**Background**

A car maker drives the alternator and pumps of a petrol engine with one six-rib belt. The belt stretches as it ages, and the crankshaft's pulses shake it. The engine needs an automatic belt tensioner with a grooved pulley, which runs on the ribbed side with half a turn of wrap. A worn unit is replaced whole.

**Goals**

- 200,000 units a year.
- Hold 250 to 400 N in each span at rest over the whole take-up, and never less than 150 N while slack is taken up.
- Let the pulley move at least 15 mm along the line of the belt's pull.
- Resist shaking: the resistance to movement, each way, is 0.15 to 0.45 of the tensioning effort.
- Release the belt with at most 150 N on a 300 mm spanner. 45 N m at the end of the movement does no damage.
- If the belt breaks, nothing comes loose.
- Last 3,000 running hours, a fifth of them at idle, when the pulley shakes by about 0.5 mm each way.

**Constraints**

- Belt: PK profile to ISO 9981, 21.4 mm wide, up to 40 m/s. Peak force on the pulley is 1,100 N.
- Mounting: two M8 tapped holes 69 mm apart. The belt's mid-plane lies 35.35 mm in front of the mounting face.
- Behind that face is a pocket 68 mm across and 55 mm deep, centred 25 mm to one side of the line through the holes, midway between them.
- The belt pulls from the pocket toward that line, 20 degrees off square to it, toward the upper hole.
- Nothing stands more than 60 mm in front of the mounting face. The pulley is at most 80 mm across.
- Mass at most 0.8 kg.
- -40 to +120 °C, with water, salt and grit.
- The maker is a vehicle-component firm with forging, casting, sheet metal, machining, welding, plastics and rubber moulding, wire forming, cold heading, heat treatment and plating, and the usual suppliers of standard parts.

**Design reasoning**

**600 N along a fixed line**

With half a turn of wrap, the force on the pulley is twice the span tension. I therefore need 500 to 800 N at rest, over at least 15 mm of movement, and strength for 1,100 N.

A carriage on a slide could follow the belt's pull directly. It needs two long ways, machined and then sealed over a 15 mm stroke in grit. A swinging arm needs one round bore and a much smaller gap to guard, so I take the arm. Its pivot goes in the middle of the pocket, where a deep cup can hold a torsion spring.

The arm is 30 mm long. The ring that guards the back of the bearing has a radius of 22 mm, and the pivot shaft's riveted tip needs 7.2 mm, so 30 mm is about the shortest arm that leaves the tip open to the riveting tool. A 40 mm arm would need a third more torque for the same belt force.

The arm's angle matters as much. If it stood square to the pull at mid travel, its lever would stay between 28 and 30 mm while the spring's torque nearly doubled, and the spans would start at about 210 N, which is too slack. I set the arm 140 degrees from the pull on the free stop and let it swing 42 degrees. The lever then grows from 30 × sin 140° = 19.3 mm to 30 × sin 98° = 29.7 mm, in step with the torque. Along the pull, the pulley moves 30 × (cos 98° − cos 140°) = 18.8 mm.

**A spring that pushes with its cut ends**

The spring is 5 mm square wire with 0.5 mm rounded edges, 7.75 turns on a mean diameter of 35.4 mm. Its rate is EI/L = 206,000 × 50.9 / 863 N mm per radian, or 0.212 N m a degree. Wound 55 degrees at assembly, it gives 11.7 N m on the free stop and 20.6 N m on the load stop. The force on the pulley is then 600 to 690 N.

Bending stress on the load stop is 20,600 / 20.3 = 1,010 MPa, or about 1,120 MPa at the inner face. Round wire at the same nominal stress would be 5.9 mm thick. On the same coil diameter it would stand about 65 mm high, against 48.4 mm, and would push the cup out of the pocket.

The load unwinds the coil. Each end can therefore push on a flat butt, and needs no bent leg. The coil's radius grows by 0.27 mm between the stops, and the cup leaves 0.8 mm around it at the floor.

**Friction that follows the spring**

A friction ring pressed by its own disc spring would give steady damping, but a spring squeezed by only a few tenths loses much of its force as the ring wears. Instead I put a C-shaped shoe between the main spring and the arm. All the torque passes through it. The wire's end pushes on the shoe, and the coil leans on it the other way a quarter turn back, so these two forces cancel and leave only the torque. The arm's block pushes back with a single force, which presses the shoe's pad against the cup's bore. Friction rises with the torque, and wear is taken up.

The shoe is die-cast A380. The pad is PA6 with 20% PTFE, moulded into four dovetails. With plain PA6, at a friction coefficient of 0.2, I estimate that the whole unit would resist with 0.53 of the spring's torque when the belt lifts the arm, and 0.33 when the arm returns. The first is too much.

The pad rubs at a radius of 27.8 mm and the block pushes at 23.2 mm, so a plain pad's share of the lift is 1 / (1 − 0.2 × 27.8 / 23.2) − 1 = 0.32. The bushes and thrust faces make the other 0.21. For the filled pad I assume a coefficient of 0.13. Its share is then 0.18, and the lift comes to 0.39. On return the pad's share falls from 0.19 to 0.13, and the whole to 0.27.

**Holding a pulley far in front of its pivot**

The journal bears on 8.8 mm of the front bush, and the belt runs 46.4 mm in front of the middle of that contact. The middle of the rear contact is 27.9 mm further back, so 1,100 N on the pulley puts 1,100 × 74.3 / 27.9 = 2,930 N on the front bush, about 24 MPa on its lining. At half that spacing the load would be nearly 4,800 N. I therefore run the hub almost the full depth of the cup, with a bought flanged bush at each end.

The shaft is case-hardened 16MnCr5, with a 13.96 mm journal and a 12.03 mm seat pressed into the arm. The start of that seat is its weakest section: 1,100 × 39.75 / 171 = 256 MPa. The shaft's head bears on the rear bush. At the front, a thrust washer and a disc spring of 480 N take out the end play and keep the pulley in the belt's plane.

**Pulley and bearing**

A sealed 6203 bearing runs to about 12,000 rpm. At 40 m/s, a pulley of 68.5 mm over the groove tips turns at 11,150 rpm; one of 60 mm would turn at 12,700. The flanges bring it to 72.4 mm. It is PA6-GF30, moulded straight onto the bearing, which saves a pressed joint.

An M10 bolt clamps the inner ring and a steel dust shield against the arm. The arm's spigot is 11 mm long in a 12 mm bearing, so the clamp always lands on the ring. Outside the bearing's own seals, the shield guards the front and the arm's ring guards the back.

**What 200,000 a year asks of the shapes**

Housing and arm are pressure die cast in A380, with draft and rounded roots, and the arm's lid is cored where it carries little load. Each is then machined in one set-up, which keeps the bushes' bore true to the mounting feet and the bearing spigot true to the pivot bore. The shield is stamped, and the shaft and bolt are cold headed. Bushes, bearing, thrust washer and disc spring are bought.

**Stops and assembly**

A finger under the arm moves between two lugs on the housing. The free stop has about 45 mm² of contact, since it must catch the arm when the belt breaks. The load stop has about 13 mm² after its edges are rounded, so 45 N m at a radius of 37 mm gives about 95 MPa.

The bushes go into the housing, then the spring, then the shoe with its pad. The shaft enters from the back and takes the thrust washer and disc spring. The arm is started 7 mm short of home, wound past its free stop, pressed home and riveted. The pulley, shield and bolt follow.

**Against the brief**

- Volume: every made piece comes from a die, a mould, a header or a coiler; met.
- Span tension at rest: 300 to 346 N from the spring alone. Until the engine's shaking settles the arm, friction can hold it between 300 × 0.73 = 219 N and 346 × 1.39 = 481 N, outside 250 to 400 N; to be tested. The buyer must say whether the limits apply before it settles; if so, the friction must come down to about 0.15 each way, the least that the brief allows. While slack is taken up: about 220 N by estimate; to be tested.
- Movement: 18.8 mm; met.
- Resistance: 0.27 on return and 0.39 on lift by estimate, where a plain PA6 pad would give 0.53 on lift; to be tested. The lift passes 0.45 if the filled pad's friction coefficient is above about 0.16. Tests must show the lift under 0.45, the return above 0.15, and the pad's wear.
- Spanner force: 20.6 × 1.39 / 0.3 = 95 N at a friction of 0.13. At 0.35, which a dry pad of plain PA6 can reach, the pad's share would be 0.72 and the force 20.6 × 1.93 / 0.3 = 133 N, or 147 N with the spanner laid back over the pivot (270 mm of lever), with little in hand. How high the filled pad goes when dry is to be tested.
- 45 N m at the end of travel: about 95 MPa on the load stop, under A380's yield of about 160 MPa; met for the stop. The spanner also tightens the pulley bolt, and the load on its A380 thread must be worked out.
- Broken belt: the free stop should catch the arm, but will be dented, and the unit must then be replaced. A spanner let go at full travel can damage the stop; to be tested, once the blow on the lug's root is worked out. If it is too much, the lug must grow.
- Life: with a rating of 9.5 kN, the bearing works out at (9,500 / 690)³ × 10⁶ / (11,150 × 60) = 3,900 h at full speed. The bushes are estimated at 4,000 h on this duty, but at 1,400 h or less if the arm shakes all the time. The buyer must say how much it shakes above idle; bigger bushes may be needed. The spring is not peened, so its fatigue life is open too until its stress range is worked out. All to be tested, hot.
- Belt: six PK grooves; met. 11,150 rpm at 40 m/s is only 7% under the bearing's rough limit, which its maker must confirm. Strength at 1,100 N: 256 MPa on the shaft, whose core yields at about 600, and 24 MPa on the bushes, whose lining bears about 140; met for a single peak. The shaft's fatigue at its pressed seat is to be worked out; the castings' fatigue and the hot pulley are to be tested.
- Mounting: one 9.2 mm hole and one 9.2 × 11.2 mm slot, 69 mm apart, with the belt plane at 35.35 mm; met.
- Pocket: 61.6 mm across and 48.8 mm deep; met.
- Front: 54.4 mm to the bolt head; met. Pulley: 72.4 mm; met.
- Mass: estimated at 0.72 kg; to be weighed.
- Temperature, water, salt and grit: to be tested.

design.py (build123d, millimetres) builds the pieces and their assembly, and ends with product, the parts list, where each made piece names the folder of its shop programs. Its other words: bodies: what moves as one, the first standing still; joins: how the copies of a body hold; joints: a tree, each at 0 in the pose drawn; holds_by: the pair that keeps a setting, or hand, or load; stops: copies that meet at the end of a range; springs: their two ends; order: each copy with the way it comes from, and how far; show: about six seconds of the product at work; stands: false if it is held, hung or bolted down; mounted: what a wall, door or bench holds; set: formed after fitting; part_of: the larger machine; yearly: how many are made in a year; spec: the ratings, loads, sizes and flows of such a product.

FILE: design.py
"""Automatic tensioner for a six-rib accessory belt. Pieces are built along z, with +z toward the pulley's face."""

from functools import cache
from math import atan2, cos, radians, sin, tan

from build123d import *


# Housing: z = 0 is the back of its flange, the pivot is the z axis, the ears lie in line along y
TILT = 15  # of the line through the ears, off the vertical
DRAFT, CUP_DRAFT = 3, 1.5
FLANGE_R, FLANGE_T, EDGE_R = 33.9, 6.5, 0.8
COLLAR_R, MOUTH_R, RIM_Z, BLEND_R = 30.5, 29.2, 10.5, 2
CUP_R, CUP_Z = 23.6, -40
EAR_X, EAR_YS, EAR_R, EAR_FLAT_R, EAR_SPREADS = 24.6, (33.8, -35.2), 9.4, 33.8, (112, 120)
MOUNT_D, SLOT_PLAY, MOUNT_CHAMFER = 9.2, 2, 0.4  # a hole and a slot, 69 apart, for the engine's two M8 bolts
LUG_R, LUG_AT, LUG_SPAN = 40.5, 99, 10
FREE_LUG_R, FREE_LUG_SPAN, FREE_LUG_H = 43.5, 22, 9  # catches the arm when the belt breaks
TICK_W, TICK_H = 1.3, 0.2  # index on the lug
CUP_WALL, FLOOR_Z, STEP_Z, BACK_R, BACK_Z = 2.6, -39.5, -4.5, 19, -45.5  # the floor carries the hub's bending
BORE_R, BORE_DRAFT, LEDGE_Z = 28, 2, -1  # friction bore
HUB_R, HUB_Z, HUB_FILLET, HUB_CHAMFER = 11.8, -5, 2.8, 1
SEAT_D, SEAT_Z = 24, -44.9  # spot face for the rear bush
FOOT_D, FOOT_Z, FOOT_BLEND = 18.6, -0.6, 2  # machined mounting faces, on feet that are blended into the flange against fatigue
REST_ANGLES, REST_SPAN = (55, 160), 12

# Arm, as it rests on its free stop
ARM_LENGTH, ARM_AT, TRAVEL = 30, 160, 42
BELT_AT = 20
LID_R, LID_FLAT_R, LID_BACK, LID_BROW, LID_TOP = 28.6, 20.4, 13.5, 16.3, 20
BEAM_AT, BEAM_SLOPE = 48, 35
MARK_D, MARK_H, MARK_R, MARK_AT = 4.6, 0.4, 22.5, 69
LID_T, CORES_AT, CORE_SPAN, SLEEVE_R, ROOT_R = 4, (250, 312, 14), 50, 13, 1.2
POST_R, GUARD_R, GUARD_T, GUARD_FLOOR, GUARD_Z, GATE_W = 12.5, 22, 3.2, 18.5, 25, 12
SPIGOT_L, SPIGOT_PLAY, SPIGOT_CHAMFER = 11, 0.01, 0.5  # seat of the 6203 bearing
RELIEF_D, RELIEF_L = 10.5, 6  # keeps the thread's pull out of the spigot's tip
FINGER_IN, FINGER_OUT, FINGER_SPAN, FINGER_Z = 35, 42, 40, 2.5  # stop finger, long enough to take the blow when the belt breaks
SKIRT_GAP, SKIRT_T, SKIRT_Z, DRAIN_SPAN = 0.6, 2.4, 1, 10  # with the pad it closes the bore against grit, but for a drain
BLOCK_IN, BLOCK_SPAN, BLOCK_EDGE, BLOCK_ROOT = 21.8, 118, 0.5, 1.5  # the skirt's thick end, on which the shoe bears; its root is rounded against fatigue
STAYS_AT, STAYS_APART, STAY_T, STAY_Z, STAY_BLEND = 150, 63, 5, 7, 2  # carry the overhung pulley's twist into the sleeve

# Pulley: belt face 6 PK to ISO 9981
PULLEY_D, PULLEY_W, PULLEY_Z, CHEEK_T = 72.4, 25.5, 34.75, 1.3
GROOVES, GROOVE_PITCH, GROOVE_ANGLE = 6, 3.56, 40
TIP_D, GROOVE_ROUND = 68.5, 0.5
FACE_R, RIM_BORE_R, RIM_DISH, RIM_TAPER = 33.8, 30, 1.8, 1.4
RIBS, RIB_T, RIB_AT, RIB_Z = 16, 1, -13, 11.2
RIM_STEP = 1.1  # keeps 2.3 of wall under the outer grooves
GATES, GATE_R, GATE_D = 8, 26, 2.4  # posts on the back of every second rib, through which the web is filled evenly
WEB_T, RING_R, LIP_R, LIP_T = 3.4, 23, 18.3, 1.8
BEARING_D, BEARING_OD, BEARING_W, INNER_RING_D = 17, 40, 12, 24.4  # 6203
KEY_W, KEY_R, KEY_OFFSET = 3, 19.5, 0.3  # eccentric groove in its outer ring: the melt fills it, so the pulley can't creep when hot

# Dust shield and bolt
SHIELD_R, SHIELD_T, SHIELD_H, SHIELD_SKIRT, SHIELD_BEND = 23.7, 1, 6.5, 3.7, 2
DISH_R, DISH_BEND, CROWN_R = 13.6, 1, 17.4
HEAD_AF, HEAD_CORNER_R, HEAD_H, HEAD_AT = 14, 7.9, 12, 23  # takes a 14 mm spanner, as JIS B 1189
WASHER_D, WASHER_T, WASHER_H = 22, 1.7, 3.2
RECESS_D, RECESS_H = 12.6, 0.5
BOLT_D, BOLT_PITCH, BOLT_L, BOLT_POINT, SHIELD_HOLE = 10, 1.5, 28, 1.2, 10.5  # M10 with a locking patch

# Pivot
BUSH_D, BUSH_OD, BUSH_L, BUSH_FLANGE, BUSH_T = 14, 16, 12, 22, 1
BUSH_JOINT = 0.23  # it lies square to the belt's pull
JOURNAL_D, LEAD_IN, PRESS_D, PRESS_FIT = 13.96, 1.7, 12, 0.03  # both ground; the journal is f7 once plated
STEP_ROOM = 1  # behind the thrust washer, so that it bears on the bush and never on the shaft's cone
SHAFT_HEAD_D, SHAFT_HEAD_H = 22, 3.5
FLARE, HOLLOW_D, HOLLOW_H = 1.2, 7, 2.5  # the hollow tip is riveted into a countersink in the arm
THRUST_ID, THRUST_OD, THRUST_T = 12.1, 26, 2.75  # bearing washer LS 1226
DISC_ID, DISC_OD, DISC_T, DISC_FREE_H, DISC_SQUEEZE = 12.2, 25, 0.7, 1.6, 0.4  # DIN 2093 C 25

WIRE, WIRE_EDGE, COIL_R, COIL_PITCH, TURNS, PRELOAD = 5, 0.5, 17.7, 5.6, 7.75, 55
BUTT_H, BUTT_SPAN, BRACE_SPAN, SEAT_DRAFT = 4.6, 22, 30, 1  # each cut end pushes squarely on a butt, and the coil leans on a brace a quarter turn away
BUTT_ROOT = 1.5  # the floor's butt shares the hub's bending, so it is blended into the hub against fatigue

# Damper: all the spring's torque passes through the shoe, so it never leaves the arm's block, and that force presses its pad on the bore.
SHOE_AT, SHOE_SPAN, SHOE_END_T, SHOE_RESTS = 115, 155, 6, (45, 130)  # angles on the shoe count from the spring's front end
SHOE_IN, SHOE_WALL_R, SHOE_OUT, SHOE_Z, SHOE_FILLET = 14.6, 21.5, 25.7, -0.5, 0.6
PAD_TOP, PAD_SPAN, PAD_CROWN = 13, (-154, 10), 0.25
DOVETAILS, DOVETAIL_W, DOVETAIL_H = (-22, -61, -100, -139), 5, 1

PULLEY_AT = (ARM_LENGTH * cos(radians(ARM_AT)), ARM_LENGTH * sin(radians(ARM_AT)))
EARS = [(EAR_X, y) for y in EAR_YS]
SHOULDER_Z = PULLEY_Z - BEARING_W / 2
SPIGOT_Z = SHOULDER_Z + SPIGOT_L
SHIELD_Z = PULLEY_Z + BEARING_W / 2
SHAFT_Z = SEAT_Z - BUSH_T
THRUST_Z = HUB_Z + BUSH_T
DISC_Z = THRUST_Z + THRUST_T
SLEEVE_Z = DISC_Z + DISC_FREE_H - DISC_SQUEEZE
FINGER_AT = LUG_AT + TRAVEL
FREE_LUG_AT = FINGER_AT + FINGER_SPAN
COIL_AT = (SHOE_AT - 360 * TURNS) % 360
COIL_OUT = COIL_R + WIRE / 2
COIL_TOP = FLOOR_Z + TURNS * COIL_PITCH + WIRE
PIVOT_HEIGHT = EAR_R - EAR_X * sin(radians(TILT)) - EAR_YS[1] * cos(radians(TILT))
UP = (Align.CENTER, Align.CENTER, Align.MIN)


def polar(r, angle):
    return Vector(r * cos(radians(angle)), r * sin(radians(angle)))


def lean(height, angle=DRAFT):
    return height * tan(radians(angle))


def outline(*corners):
    """A face through corners (u, v) or (u, v, radius)."""
    with BuildSketch() as face:
        Polygon(*[c[:2] for c in corners], align=None)
        for u, v, radius in (c for c in corners if len(c) == 3):
            fillet(face.vertices().sort_by_distance((u, v, 0))[0], radius)
    return face.sketch


def rectangle(x0, x1, y0, y1):
    return outline((x0, y0), (x1, y0), (x1, y1), (x0, y1))


def turned(*corners):
    """The body of revolution through corners (r, z) or (r, z, radius)."""
    with BuildPart() as body:
        with BuildSketch(Plane.XZ):
            add(outline(*corners))
        revolve()
    return body.part


def sector(inner, outer, start, end):
    with BuildSketch() as face:
        with BuildLine():
            arcs = [CenterArc((0, 0), r, start, end - start) for r in (inner, outer)]
            for t in (0, 1):
                Line(arcs[0] @ t, arcs[1] @ t)
        make_face()
    return face.sketch


def drafted(face, start, end, angle=DRAFT, level=None):
    """The face drawn from z = start to z = end; it narrows on the way, and has its own size at level, or else at start."""
    with BuildPart() as body:
        with BuildSketch(Plane.XY.offset(start)):
            add(face)
        extrude(amount=end - start)
        walls = [f for f in body.faces() if abs(f.normal_at().Z) < 0.5]
        draft(walls, Plane((0, 0, start if level is None else level), z_dir=(0, 0, end - start)), angle)
    return body.part


def bore_r(z):
    return BORE_R + lean(z - RIM_Z, BORE_DRAFT)


def rise(angle):
    """Of the spring's wire, over so many degrees."""
    return COIL_PITCH * angle / 360


def flange_outline():
    corners = []
    for ear, spread, side in zip(EARS, EAR_SPREADS, (1, -1)):
        edge = side * spread
        root = Vector(ear) + polar(EAR_R, edge) + polar(FLANGE_R, edge + side * 90)
        tip = Vector(ear) + polar(EAR_R / cos(radians(spread / 2)), edge / 2)
        corners += [(root.X, root.Y), (tip.X, tip.Y, EAR_R)][::side]
    with BuildSketch() as plan:
        Circle(FLANGE_R)
        add(outline(*corners[::-1]))
        for face_at, r, span, side in ((LUG_AT, LUG_R, LUG_SPAN, -1), (FREE_LUG_AT, FREE_LUG_R, FREE_LUG_SPAN, 1)):  # load stop; free stop
            lug = [polar(COLLAR_R, face_at), polar(r, face_at), polar(r, face_at + side * span), polar(COLLAR_R, face_at + side * (span + LUG_SPAN))]
            add(outline(*[(p.X, p.Y) for p in lug[::side]]))
        fillet(plan.vertices().sort_by_distance(polar(FLANGE_R, LUG_AT - 1.5 * LUG_SPAN))[0], 2.5)
        fillet([v for v in plan.vertices() if min(abs(Vector(v).length - r) for r in (FLANGE_R, LUG_R, FREE_LUG_R)) < 0.001], 1.3)
    return plan.sketch


@cache
def housing_casting():
    """The housing without its holes and machined faces."""
    boss_r, blend_z, hub_root = EAR_R - 0.2, FLANGE_T - 1, HUB_R + lean(HUB_Z - FLOOR_Z, CUP_DRAFT)
    collar_root, cup_top, base = COLLAR_R + 0.2, CUP_R + lean(-CUP_Z, CUP_DRAFT), FLOOR_Z - 1
    with BuildPart() as bosses:  # blended into the flange, the upper one with a flat toward the cup
        with Locations(*EARS):
            add(turned((0, 1), (EAR_R + 3, 1), (EAR_R + 3, blend_z), (boss_r - lean(blend_z), blend_z, 2.5), (boss_r - lean(RIM_Z), RIM_Z, 0.5), (0, RIM_Z)), rotation=(0, 0, 180))
        add(drafted(flange_outline(), -1.5, RIM_Z + 1), mode=Mode.INTERSECT)
        Cone(EAR_FLAT_R - lean(RIM_Z + 1), EAR_FLAT_R, RIM_Z + 1, align=UP, mode=Mode.SUBTRACT)
    with BuildPart() as stop:  # the free stop stands higher than the flange, tied to the collar
        add(drafted(flange_outline(), 0, FREE_LUG_H))
        add(drafted(sector(COLLAR_R - 1, 2 * LUG_R, FREE_LUG_AT - 6, FREE_LUG_AT + FREE_LUG_SPAN + LUG_SPAN), 0, FREE_LUG_H), mode=Mode.INTERSECT)
    with BuildSketch() as hub:
        Circle(hub_root)
    with BuildPart() as butt:
        add(drafted(sector(HUB_R - 1, CUP_R - 1, -BUTT_SPAN, 0), base, FLOOR_Z + BUTT_H, SEAT_DRAFT, FLOOR_Z))
        add(drafted(hub.sketch, base, FLOOR_Z + 2 * BUTT_H, CUP_DRAFT, FLOOR_Z), rotation=(0, 0, -COIL_AT))
        fillet([e for e in butt.edges(Select.NEW) if e.center().Z > FLOOR_Z], BUTT_ROOT)
    brace = drafted(sector(COIL_OUT, CUP_R - 1, 90 - BRACE_SPAN / 2, 90 + BRACE_SPAN / 2), base, FLOOR_Z + rise(90) + BUTT_H, SEAT_DRAFT, FLOOR_Z + rise(90))
    rests = [drafted(sector(COIL_R - 1.5, CUP_R - 1, angle, angle + REST_SPAN), base, FLOOR_Z + rise(angle) - 0.02) for angle in REST_ANGLES]
    with BuildPart() as housing:
        add(drafted(flange_outline(), 0, FLANGE_T))
        fillet(housing.edges().group_by(Axis.Z)[-1], EDGE_R)
        add([bosses.part, stop.part])
        add(drafted(rectangle(LUG_R - 2, LUG_R + TICK_H, -TICK_W / 2, TICK_W / 2), 0, blend_z - 0.5), rotation=(0, 0, LUG_AT - LUG_SPAN / 2))
        add(turned((0, BACK_Z), (BACK_R, BACK_Z, BLEND_R), (CUP_R, CUP_Z, BLEND_R), (cup_top, STEP_Z, BLEND_R), (COLLAR_R, STEP_Z, 1.5), (collar_root, 0, 1), (collar_root + BLEND_R, 0),
                   (collar_root + BLEND_R, FLANGE_T), (collar_root, FLANGE_T, BLEND_R), (COLLAR_R, RIM_Z, 0.6), (0, RIM_Z)))
        add(turned((0, HUB_Z), (HUB_R, HUB_Z, 0.5), (hub_root, FLOOR_Z, HUB_FILLET), (CUP_R - CUP_WALL, FLOOR_Z, 1.2), (cup_top - CUP_WALL, LEDGE_Z, 1),
                   (bore_r(LEDGE_Z), LEDGE_Z, 0.5), (bore_r(RIM_Z - 1.5), RIM_Z - 1.5), (MOUTH_R, RIM_Z), (0, RIM_Z)), mode=Mode.SUBTRACT)
        for mouth in mount_holes(MOUNT_D + 2 * MOUNT_CHAMFER):
            add(drafted(mouth, RIM_Z, RIM_Z - 2 * MOUNT_CHAMFER, 45), mode=Mode.SUBTRACT)
        add([butt.part, brace, *rests], rotation=(0, 0, COIL_AT))  # seat of the spring's first coil
    return housing.part


def foot(z):
    with BuildPart() as pad:
        with BuildSketch(Plane.XZ):
            add(rectangle(0, FOOT_D / 2, z, -z))
            with Locations((FOOT_D / 2, -FOOT_BLEND)):
                Circle(FOOT_BLEND, mode=Mode.SUBTRACT)
        revolve()
    return pad.part


def mount_holes(width):
    with BuildSketch() as holes:
        with Locations(EARS[0]):
            Circle(width / 2)
        with Locations(EARS[1]):
            SlotCenterToCenter(SLOT_PLAY, width, rotation=90)
    return holes.faces()


def make_housing():
    with BuildPart() as housing:
        add(housing_casting())
        with Locations(*EARS):
            add(foot(FOOT_Z))
        extrude(mount_holes(MOUNT_D), amount=RIM_Z, both=True, mode=Mode.SUBTRACT)
        r, c = BUSH_OD / 2, HUB_CHAMFER
        add(turned((0, BACK_Z), (SEAT_D / 2, BACK_Z), (SEAT_D / 2, SEAT_Z), (r + c, SEAT_Z), (r, SEAT_Z + c), (r, HUB_Z - c), (r + c, HUB_Z), (0, HUB_Z)), mode=Mode.SUBTRACT)
    return housing.part


@cache
def arm_casting():
    """The arm without its holes and spigot."""
    under, guard_in = LID_TOP - LID_T, GUARD_R - GUARD_T
    with BuildPart() as beam:  # stiffens the lid toward the pulley
        add(turned((0, LID_BACK), (LID_R, LID_BACK), (LID_R - lean(LID_TOP - LID_BACK), LID_TOP, 1), (0, LID_TOP)))
        add(drafted(sector(SLEEVE_R, 2 * LID_R, BEAM_AT, ARM_AT + 10), LID_BACK, LID_TOP, BEAM_SLOPE), mode=Mode.INTERSECT)
    skirt_r = bore_r(SHOE_Z) - SKIRT_GAP
    with BuildSketch() as skirt:  # from the shoe's end round to its tail
        add(sector(BLOCK_IN, skirt_r, 0, BLOCK_SPAN))
        add(sector(skirt_r - SKIRT_T, skirt_r, BLOCK_SPAN, 360 - SHOE_SPAN - DRAIN_SPAN))
        add(rectangle(0, LID_R, 0, SHOE_END_T), mode=Mode.SUBTRACT)
        fillet(skirt.vertices().sort_by_distance((BLOCK_IN, SHOE_END_T))[0], BLOCK_EDGE)
    with BuildPart() as stay:
        add(drafted(rectangle(SLEEVE_R - 2, BLOCK_IN + 1, -STAY_T / 2, STAY_T / 2), LID_BACK, STAY_Z))
        fillet(stay.edges().group_by(Axis.Z)[0].filter_by(Axis.X), ROOT_R)
    with BuildSketch() as core:  # thins the lid where it carries little load
        add(sector(SLEEVE_R + 2, LID_FLAT_R, 0, CORE_SPAN))
        fillet(core.vertices(), ROOT_R)
    with BuildPart() as arm:
        add(turned((0, LID_BACK), (LID_R, LID_BACK), (LID_R - lean(LID_BROW - LID_BACK), LID_BROW, 3), (LID_FLAT_R, LID_TOP), (0, LID_TOP)))
        add(beam.part)
        with Locations(polar(MARK_R, MARK_AT) + (0, 0, LID_TOP - MARK_H)):
            Cone(MARK_D / 2 - 0.1, MARK_D / 2, MARK_H, align=UP, mode=Mode.SUBTRACT)  # ejector mark
        with Locations(PULLEY_AT):  # pulley post, a ring that guards the back of the bearing, and a flat for the gate
            add(turned((0, LID_BACK), (GUARD_R, LID_BACK), (GUARD_R - lean(GUARD_Z - LID_BACK), GUARD_Z, 0.8), (POST_R + 0.2, GUARD_Z), (POST_R, SHOULDER_Z), (0, SHOULDER_Z)))
            add(turned((POST_R + 0.2, GUARD_Z), (POST_R + 0.5, GUARD_FLOOR, 1.5), (guard_in, GUARD_FLOOR, 1.5), (guard_in + 0.4, GUARD_Z)), mode=Mode.SUBTRACT)
            add(drafted(rectangle(-GUARD_R - 0.3, -guard_in, -GATE_W / 2, GATE_W / 2), LID_BACK, under + 1))
        # Under the lid: stop finger, pivot sleeve, and the skirt with its stays
        add(drafted(sector(FINGER_IN, FINGER_OUT, FINGER_AT + 0.08, FREE_LUG_AT - 0.08), FINGER_Z, LID_BACK, -DRAFT))
        back = arm.faces().sort_by_distance((LID_FLAT_R, 0, LID_BACK))[0]
        fillet(back.inner_wires()[0].edges(), ROOT_R)
        add(turned((0, SLEEVE_Z), (SLEEVE_R, SLEEVE_Z, 0.4), (SLEEVE_R + 0.35, LID_BACK), (0, LID_BACK)))
        add(drafted(skirt.sketch, LID_BACK, SKIRT_Z, BORE_DRAFT, SHOE_Z), rotation=(0, 0, SHOE_AT))
        with PolarLocations(0, 2, STAYS_AT, STAYS_APART, endpoint=True):
            add(stay.part)
        fillet(arm.edges().filter_by(GeomType.CIRCLE).filter_by_position(Axis.Z, STAY_Z - 0.01, STAY_Z + 0.01), STAY_BLEND)
        roots = arm.edges().filter_by_position(Axis.Z, LID_BACK - 0.01, LID_BACK + 0.01)
        fillet([e for e in roots if (e.center() - (0, 0, LID_BACK)).length < skirt_r], BLOCK_ROOT)
        with Locations(polar(ARM_LENGTH + 0.8, ARM_AT) + (0, 0, SKIRT_Z)):
            Cone(BOLT_D / 2 + 1.9, BOLT_D / 2 + 1.3, LID_BACK - SKIRT_Z, align=UP, mode=Mode.SUBTRACT)  # lets the tap out and thins the finger's root
        for angle in CORES_AT:
            add(drafted(core.sketch, LID_BACK, under, 10), rotation=(0, 0, angle), mode=Mode.SUBTRACT)
    return arm.part


def make_arm():
    seat, bore, relief_z = (BEARING_D - SPIGOT_PLAY) / 2, PRESS_D / 2, SPIGOT_Z - RELIEF_L
    with BuildPart() as arm:
        add(arm_casting())
        add(turned((0, SLEEVE_Z), (bore + 0.3, SLEEVE_Z), (bore, SLEEVE_Z + 0.5), (bore, LID_TOP - FLARE), (bore + FLARE, LID_TOP), (0, LID_TOP)), mode=Mode.SUBTRACT)
        with Locations(PULLEY_AT):
            add(turned((0, SHOULDER_Z), (seat, SHOULDER_Z), (seat, SPIGOT_Z - SPIGOT_CHAMFER), (seat - SPIGOT_CHAMFER, SPIGOT_Z), (0, SPIGOT_Z)))
            add(turned((0, LID_BACK), (BOLT_D / 2, LID_BACK), (BOLT_D / 2, relief_z - 0.15), (RELIEF_D / 2, relief_z), (RELIEF_D / 2, SPIGOT_Z), (0, SPIGOT_Z)), mode=Mode.SUBTRACT)
    return arm.part


def key_groove():
    with BuildPart() as groove:
        Cylinder(BEARING_OD / 2 + 1, KEY_W)
        with Locations((KEY_OFFSET, 0)):
            Cylinder(KEY_R, KEY_W, mode=Mode.SUBTRACT)
    return groove.part

def make_pulley():
    face, seat, web, half_angle = PULLEY_W / 2, BEARING_W / 2, WEB_T / 2, radians(GROOVE_ANGLE / 2)
    apex = TIP_D / 2 + GROOVE_ROUND * (1 / sin(half_angle) - 1)
    root = apex - GROOVE_PITCH / 2 / tan(half_angle)
    vees = [(root if k % 2 else apex, k * GROOVE_PITCH / 2, GROOVE_ROUND) for k in range(GROOVES)]
    edge = vees[-1][1] + (TIP_D / 2 - root) * tan(half_angle)
    rim = [(TIP_D / 2, edge, 0.3), (TIP_D / 2 + 0.1, edge + 0.6), (PULLEY_D / 2, face - CHEEK_T, 0.4), (PULLEY_D / 2, face, 0.5), (FACE_R, face), (RIM_BORE_R, face - RIM_DISH),
           (RIM_BORE_R - RIM_STEP, face - RIM_DISH - RIM_STEP, 1)]
    hub = [(RIM_BORE_R - RIM_TAPER, web, 1), (RING_R + 0.2, web, 1), (RING_R, seat + LIP_T, 0.5), (LIP_R + 0.2, seat + LIP_T), (LIP_R, seat), (BEARING_OD / 2, seat)]
    half = vees[1:] + rim + hub
    with BuildPart() as rib:
        with BuildSketch(Plane.YZ.offset(RING_R - 0.7)):
            root_t = RIB_T / 2 + lean(RIB_Z - web, 1)
            add(outline((0, 0), (root_t + 1, 0), (root_t + 1, web - 0.1), (root_t, web - 0.1, 0.8), (RIB_T / 2, RIB_Z), (0, RIB_Z)))
            mirror(about=Plane.YZ)
        extrude(amount=RIM_BORE_R - RING_R + 1.4)
        split(bisect_by=Plane((RIM_BORE_R + 1, 0, RIB_Z), z_dir=(-1, 0, 2)), keep=Keep.BOTTOM)
        mirror(about=Plane.XY)
    with BuildPart() as pulley:
        add(turned(vees[0], *half, *[(r, -z, *radius) for r, z, *radius in half[::-1]]))
        with PolarLocations(0, RIBS):
            add(rib.part)
        with Locations((0, 0, -face)), PolarLocations(GATE_R, GATES):
            Cone(GATE_D / 2, GATE_D / 2 + lean(face, 1), face, align=UP)
        add(key_groove())
    return pulley.part


def shield_faces():
    """Corners of the shield's back and front, from the axis outward."""
    t, edge_z = SHIELD_T, SHIELD_H - SHIELD_SKIRT
    shift = t * tan(atan2(SHIELD_H - t, CROWN_R - DISH_R) / 2)
    back = [(0, 0), (DISH_R + shift, 0, DISH_BEND + t), (CROWN_R + shift, SHIELD_H - t, SHIELD_BEND), (SHIELD_R - t, SHIELD_H - t, SHIELD_BEND), (SHIELD_R - t, edge_z)]
    front = [(0, t), (DISH_R, t, DISH_BEND), (CROWN_R, SHIELD_H, SHIELD_BEND + t), (SHIELD_R, SHIELD_H, SHIELD_BEND + t), (SHIELD_R, edge_z)]
    return back, front


def make_shield():
    back, front = shield_faces()
    with BuildPart() as shield:
        add(turned(*back, *front[::-1]))
        Hole(SHIELD_HOLE / 2)
    return shield.part


def bolt_head():
    """Corners of the head before its flats are formed, from the shank to the axis."""
    return [(WASHER_D / 2, 0, 0.4), (WASHER_D / 2, WASHER_T, 0.6), (HEAD_CORNER_R, WASHER_H), (HEAD_CORNER_R, HEAD_H - 0.9, 1), (HEAD_AF / 2 - 0.2, HEAD_H),
            (RECESS_D / 2, HEAD_H), (RECESS_D / 2 - 0.4, HEAD_H - RECESS_H), (0, HEAD_H - RECESS_H)]


def make_bolt():
    r = BOLT_D / 2
    with BuildPart() as bolt:
        add(turned((0, -BOLT_L), (r - BOLT_POINT, -BOLT_L), (r, BOLT_POINT - BOLT_L), (r, 0, 0.2), *bolt_head()))
        with BuildSketch(Plane.XY.offset(WASHER_H)):
            Circle(WASHER_D / 2)
            RegularPolygon(HEAD_AF / 2, 6, major_radius=False, mode=Mode.SUBTRACT)
        extrude(amount=HEAD_H, mode=Mode.SUBTRACT)
    return bolt.part


def shaft_corners(stock=0):
    """Head, journal, a cone that leads it into the bushes, and the seat on which the arm is pressed to a gauged height."""
    journal, press = JOURNAL_D / 2 + stock, (PRESS_D + PRESS_FIT) / 2 + stock
    step = THRUST_Z - SHAFT_Z - STEP_ROOM
    return [(0, -SHAFT_HEAD_H), (SHAFT_HEAD_D / 2 - 0.8, -SHAFT_HEAD_H), (SHAFT_HEAD_D / 2, 0.8 - SHAFT_HEAD_H), (SHAFT_HEAD_D / 2, stock), (journal, stock, 0.6),
            (journal, step - LEAD_IN, 2), (press, step, 2), (press, LID_TOP - SHAFT_Z - FLARE)]


def make_shaft():
    lip, tip = PRESS_D / 2 + FLARE, LID_TOP - SHAFT_Z
    return turned(*shaft_corners(), (lip, tip), (lip - 2.2, tip), (HOLLOW_D / 2, tip - HOLLOW_H), (0, tip - HOLLOW_H))


def make_thrust_washer():
    return turned((THRUST_ID / 2, 0), (THRUST_OD / 2, 0), (THRUST_OD / 2, THRUST_T), (THRUST_ID / 2, THRUST_T))


def make_disc_spring():
    """As fitted: its inner edge on the washer, its outer edge on the arm's sleeve."""
    height = DISC_FREE_H - DISC_SQUEEZE
    return turned((DISC_ID / 2, 0), (DISC_OD / 2, height - DISC_T), (DISC_OD / 2, height), (DISC_ID / 2, DISC_T))


def spring_ends():
    return polar(COIL_R, COIL_AT) + (0, 0, FLOOR_Z + WIRE / 2), polar(COIL_R, SHOE_AT) + (0, 0, COIL_TOP - WIRE / 2)


def make_spring():
    with BuildPart() as spring:
        with BuildLine():
            Helix(COIL_PITCH, TURNS * COIL_PITCH, COIL_R, center=(0, 0, FLOOR_Z + WIRE / 2))
        with BuildSketch(Plane.XZ), Locations((COIL_R, FLOOR_Z + WIRE / 2)):
            RectangleRounded(WIRE, WIRE, WIRE_EDGE)
        sweep(is_frenet=True)
    return spring.part


def shoe_body():
    """The spring's front end lies on +x."""
    with BuildSketch() as plan:
        add(sector(SHOE_IN, SHOE_OUT, -SHOE_SPAN, 35))
        add(rectangle(0, SHOE_OUT, SHOE_END_T, SHOE_OUT), mode=Mode.SUBTRACT)
        for angle in DOVETAILS:
            w, x = DOVETAIL_W / 2, SHOE_OUT - DOVETAIL_H
            add(outline((x, -w), (x + 2, 1.1 - w), (x + 2, w - 1.1), (x, w)), rotation=angle, mode=Mode.SUBTRACT)
    return drafted(plan.sketch, SHOE_Z, LID_BACK, BORE_DRAFT)


def shoe_recess():
    """Room for the spring's last coils. It leaves a butt for the wire's end, a brace a quarter turn back, and two rests."""
    roof = COIL_TOP + SHOE_FILLET
    with BuildPart() as recess:
        add(drafted(sector(SHOE_IN - 3, SHOE_WALL_R, -SHOE_SPAN - 10, 40), SHOE_Z, roof, BORE_DRAFT))
        add(drafted(sector(SHOE_IN - 5, SHOE_OUT, 0, 50), LID_BACK, COIL_TOP - BUTT_H, SEAT_DRAFT, COIL_TOP), mode=Mode.SUBTRACT)
        top = recess.faces().sort_by(Axis.Z)[-1]
        fillet([*top.edges(), recess.edges().sort_by_distance((SHOE_WALL_R, 0, COIL_TOP - 2))[0]], SHOE_FILLET)
        add(drafted(sector(COIL_OUT, SHOE_OUT, -90 - BRACE_SPAN / 2, -90 + BRACE_SPAN / 2), LID_BACK, COIL_TOP - rise(90) - BUTT_H, SEAT_DRAFT, COIL_TOP - rise(90)), mode=Mode.SUBTRACT)
        for angle in SHOE_RESTS:
            add(drafted(sector(SHOE_IN - 5, SHOE_OUT, -angle - REST_SPAN, -angle), LID_BACK, COIL_TOP - rise(angle) + 0.02), mode=Mode.SUBTRACT)
    return recess.part


def make_shoe():
    with BuildPart() as shoe:
        add(shoe_body())
        add(shoe_recess(), mode=Mode.SUBTRACT)
        chamfer(shoe.edges().sort_by_distance((COIL_R, SHOE_END_T, LID_BACK))[0], BLOCK_ROOT)  # clears the root of the arm's block
    return shoe.part


def pad_face():
    """A little smaller than the bore, which it touches behind the brace: it beds in from there, and its ends can't wedge."""
    return Pos(0, -PAD_CROWN) * turned((0, SHOE_Z), (bore_r(SHOE_Z) - PAD_CROWN, SHOE_Z), (bore_r(PAD_TOP) - PAD_CROWN, PAD_TOP), (0, PAD_TOP))


def make_pad():
    with BuildPart() as pad:
        add(drafted(sector(SHOE_WALL_R + 1, LID_R + 1, *PAD_SPAN), SHOE_Z, PAD_TOP, BORE_DRAFT))
        add(pad_face(), mode=Mode.INTERSECT)
        add(shoe_body(), mode=Mode.SUBTRACT)
    return pad.part


def make_bush():
    r, end = BUSH_D / 2, BUSH_T - BUSH_L
    with BuildPart() as bush:
        add(turned((r, end), (BUSH_OD / 2 - 0.2, end), (BUSH_OD / 2, end + 0.6), (BUSH_OD / 2, 0), (BUSH_FLANGE / 2, 0), (BUSH_FLANGE / 2, BUSH_T), (r, BUSH_T, 0.9)))
        with Locations((0, -BUSH_FLANGE / 2)):
            Box(BUSH_JOINT, BUSH_FLANGE, 2 * BUSH_L, mode=Mode.SUBTRACT)
    return bush.part


def make_inner_ring():
    return turned((BEARING_D / 2, 0), (INNER_RING_D / 2, 0), (INNER_RING_D / 2, BEARING_W), (BEARING_D / 2, BEARING_W))


def make_outer_ring():
    """With the balls and both seals, which lie below its faces."""
    r, seal, out = INNER_RING_D / 2 + 0.1, LIP_R - 1, BEARING_OD / 2
    with BuildPart() as ring:
        add(turned((r, 0.5), (seal, 0.5), (seal, 0), (out, 0), (out, BEARING_W), (seal, BEARING_W), (seal, BEARING_W - 0.5), (r, BEARING_W - 0.5)))
        with Locations((0, 0, BEARING_W / 2)):
            add(key_groove(), mode=Mode.SUBTRACT)
    return ring.part


PIVOT = Location((0, 0, PIVOT_HEIGHT), (90, 0, TILT))
AXLE = PIVOT * Pos(*PULLEY_AT)


def at(place, *point):
    return list((place * Pos(*point)).position)


if __name__ == "__main__":
    bush = make_bush()
    assembly = Compound(children=[
        PIVOT * make_housing(),  # Housing-1
        PIVOT * Location((0, 0, HUB_Z), (0, 0, BELT_AT)) * bush,  # Pivot bush-1
        PIVOT * Location((0, 0, SEAT_Z), (180, 0, 180 - BELT_AT)) * bush,  # Pivot bush-2
        PIVOT * Rot(0, 0, COIL_AT) * make_spring(),  # Torsion spring-1
        PIVOT * Rot(0, 0, SHOE_AT) * make_shoe(),  # Damping shoe-1
        PIVOT * Rot(0, 0, SHOE_AT) * make_pad(),  # Friction pad-1
        PIVOT * Location((0, 0, THRUST_Z)) * make_thrust_washer(),  # Thrust washer-1
        PIVOT * Location((0, 0, DISC_Z)) * make_disc_spring(),  # Disc spring-1
        PIVOT * make_arm(),  # Arm-1
        PIVOT * Location((0, 0, SHAFT_Z)) * make_shaft(),  # Pivot shaft-1
        AXLE * Location((0, 0, SHOULDER_Z)) * make_inner_ring(),  # Bearing inner ring-1
        AXLE * Location((0, 0, SHOULDER_Z), (0, 0, RIB_AT)) * make_outer_ring(),  # Bearing outer ring-1
        AXLE * Location((0, 0, PULLEY_Z), (0, 0, RIB_AT)) * make_pulley(),  # Pulley-1
        AXLE * Location((0, 0, SHIELD_Z)) * make_shield(),  # Dust shield-1
        AXLE * Location((0, 0, SHIELD_Z + SHIELD_T), (0, 0, HEAD_AT)) * make_bolt(),  # Pulley bolt, thread lock-1
    ])

FRONT, BACK = [0, -1, 0], [0, 1, 0]
product = {
    "name": "Automatic belt tensioner for a car engine",
    "yearly": 200000,
    "pieces": {
        "Housing": {"folder": "housing", "material": "aluminium A380", "finish": "cast aluminium"},
        "Arm": {"folder": "arm", "material": "aluminium A380", "finish": "cast aluminium", "threads": [{"male": False, "d": BOLT_D, "pitch": BOLT_PITCH, "from": [*PULLEY_AT, SPIGOT_Z - RELIEF_L], "to": [*PULLEY_AT, LID_BACK]}]},
        "Pulley": {"folder": "pulley", "material": "PA6-GF30", "finish": "black plastic"},
        "Dust shield": {"folder": "dust_shield", "material": "steel DC01", "finish": "zinc steel"},
        "Pulley bolt, thread lock": {"folder": "pulley_bolt", "material": "bolt steel 23MnB4", "finish": "zinc steel", "threads": [{"male": True, "d": BOLT_D, "pitch": BOLT_PITCH, "from": [0, 0, -BOLT_L], "to": [0, 0, -3]}]},
        "Pivot shaft": {"folder": "pivot_shaft", "material": "case-hardening steel 16MnCr5", "finish": "nickel", "set": True},
        "Torsion spring": {"folder": "torsion_spring", "material": "spring steel", "finish": "zinc steel"},
        "Damping shoe": {"folder": "damping_shoe", "material": "aluminium A380", "finish": "cast aluminium"},
        "Friction pad": {"folder": "friction_pad", "material": "PA6 with 20% PTFE", "finish": "dark grey plastic"},
        "Pivot bush": {"bought": "flanged composite bush 14 x 16 x 12, flange 22", "material": "mild steel strip with sintered bronze and PTFE lining", "finish": "tin-plated steel", "grams": 5.58},
        "Thrust washer": {"bought": "bearing washer LS 1226, 12 x 26 x 2.75, hardened and ground", "material": "bearing steel 100Cr6", "finish": "steel", "grams": 9},
        "Disc spring": {"bought": "conical spring washer 25 x 12.2 x 0.7, 1.6 high when free, 480 N at 1.2", "material": "spring steel 51CrV4", "finish": "phosphated, dark grey", "grams": 2.05},
        "Bearing inner ring": {"bought": "BEARING 6203"},  # ordered with two seals, hot grease and the eccentric groove
        "Bearing outer ring": {"bought": "BEARING 6203"},
    },
    "bodies": {
        "housing": ["Housing-1", "Pivot bush-1", "Pivot bush-2", "Torsion spring-1"],
        "arm": ["Arm-1", "Pivot shaft-1", "Thrust washer-1", "Disc spring-1", "Damping shoe-1", "Friction pad-1", "Bearing inner ring-1", "Dust shield-1", "Pulley bolt, thread lock-1"],  # the shoe also floats outward
        "pulley": ["Pulley-1", "Bearing outer ring-1"],
    },
    "joins": [
        ["Pivot bush-1", "Housing-1", "press"],
        ["Pivot bush-2", "Housing-1", "press"],
        ["Pivot shaft-1", "Arm-1", "press"],
        ["Pivot shaft-1", "Arm-1", "stake"],
        ["Friction pad-1", "Damping shoe-1", "overmould"],
        ["Pulley-1", "Bearing outer ring-1", "overmould"],
    ],
    "joints": [
        {"name": "swing", "type": "hinge", "on": "housing", "moves": "arm", "at": at(PIVOT, 0, 0, HUB_Z), "axis": BACK, "range": [0, TRAVEL], "holds_by": "load"},  # the belt moves it against the spring; so does a spanner at fitting
        {"name": "spin", "type": "hinge", "on": "arm", "moves": "pulley", "at": at(AXLE, 0, 0, PULLEY_Z), "axis": BACK},
    ],
    "stops": [{"joint": "swing", "at": end, "between": ["Arm-1", "Housing-1"]} for end in (0, TRAVEL)],
    "springs": [{"copy": "Torsion spring-1", "from": ["housing", at(PIVOT, *spring_ends()[0])], "to": ["arm", at(PIVOT, *spring_ends()[1])]}],
    "order": [
        {"put": ["Housing-1"]},
        {"put": ["Pivot bush-1"], "from": FRONT, "travel": 30},
        {"put": ["Pivot bush-2"], "from": BACK, "travel": 20},
        {"put": ["Torsion spring-1"], "from": FRONT, "travel": 55},
        {"group": "damper", "steps": [{"put": ["Damping shoe-1"]}, {"put": ["Friction pad-1"], "from": FRONT, "travel": 15}]},
        {"put": ["@damper"], "from": FRONT, "travel": 20},
        {"put": ["Pivot shaft-1"], "from": BACK, "travel": 70},
        {"put": ["Thrust washer-1"], "from": FRONT, "travel": 30},
        {"put": ["Disc spring-1"], "from": FRONT, "travel": 30},
        {"put": ["Arm-1"], "from": FRONT, "travel": 25},  # on the shaft it stops 7 short, winds the shoe with 4 of its block until the finger has passed the free stop, and then goes home
        {"group": "wheel", "steps": [{"put": ["Bearing inner ring-1", "Bearing outer ring-1"]}, {"put": ["Pulley-1"], "from": FRONT, "travel": 25}]},
        {"put": ["@wheel"], "from": FRONT, "travel": 25},
        {"put": ["Dust shield-1"], "from": FRONT, "travel": 15},
        {"put": ["Pulley bolt, thread lock-1"], "from": FRONT, "travel": 40},
    ],
    "show": [
        {"move": {"swing": TRAVEL}, "seconds": 1.5},
        {"move": {"swing": 20}, "seconds": 0.8},
        {"move": {"spin": 720, "swing": 26}, "seconds": 1.3, "steady": True},
        {"move": {"spin": 1440, "swing": 18}, "seconds": 1.3, "steady": True},
        {"move": {"swing": 0}, "seconds": 1},
    ],
    "spec": {
        "use": "vehicle, engine bay",
        "celsius": [-40, 120],
        "grams": 640,
        "mates": [["Housing-1", "holes 69"]],  # one of them is a slot
        "loads": [{"on": "Pulley-1", "newtons": 1100, "way": [cos(radians(TILT + BELT_AT)), 0, sin(radians(TILT + BELT_AT))]}, {"joint": "swing", "newton_metres": 45}],
    },
    "stands": False,
    "mounted": ["Housing-1"],
    "part_of": "car engine",
}
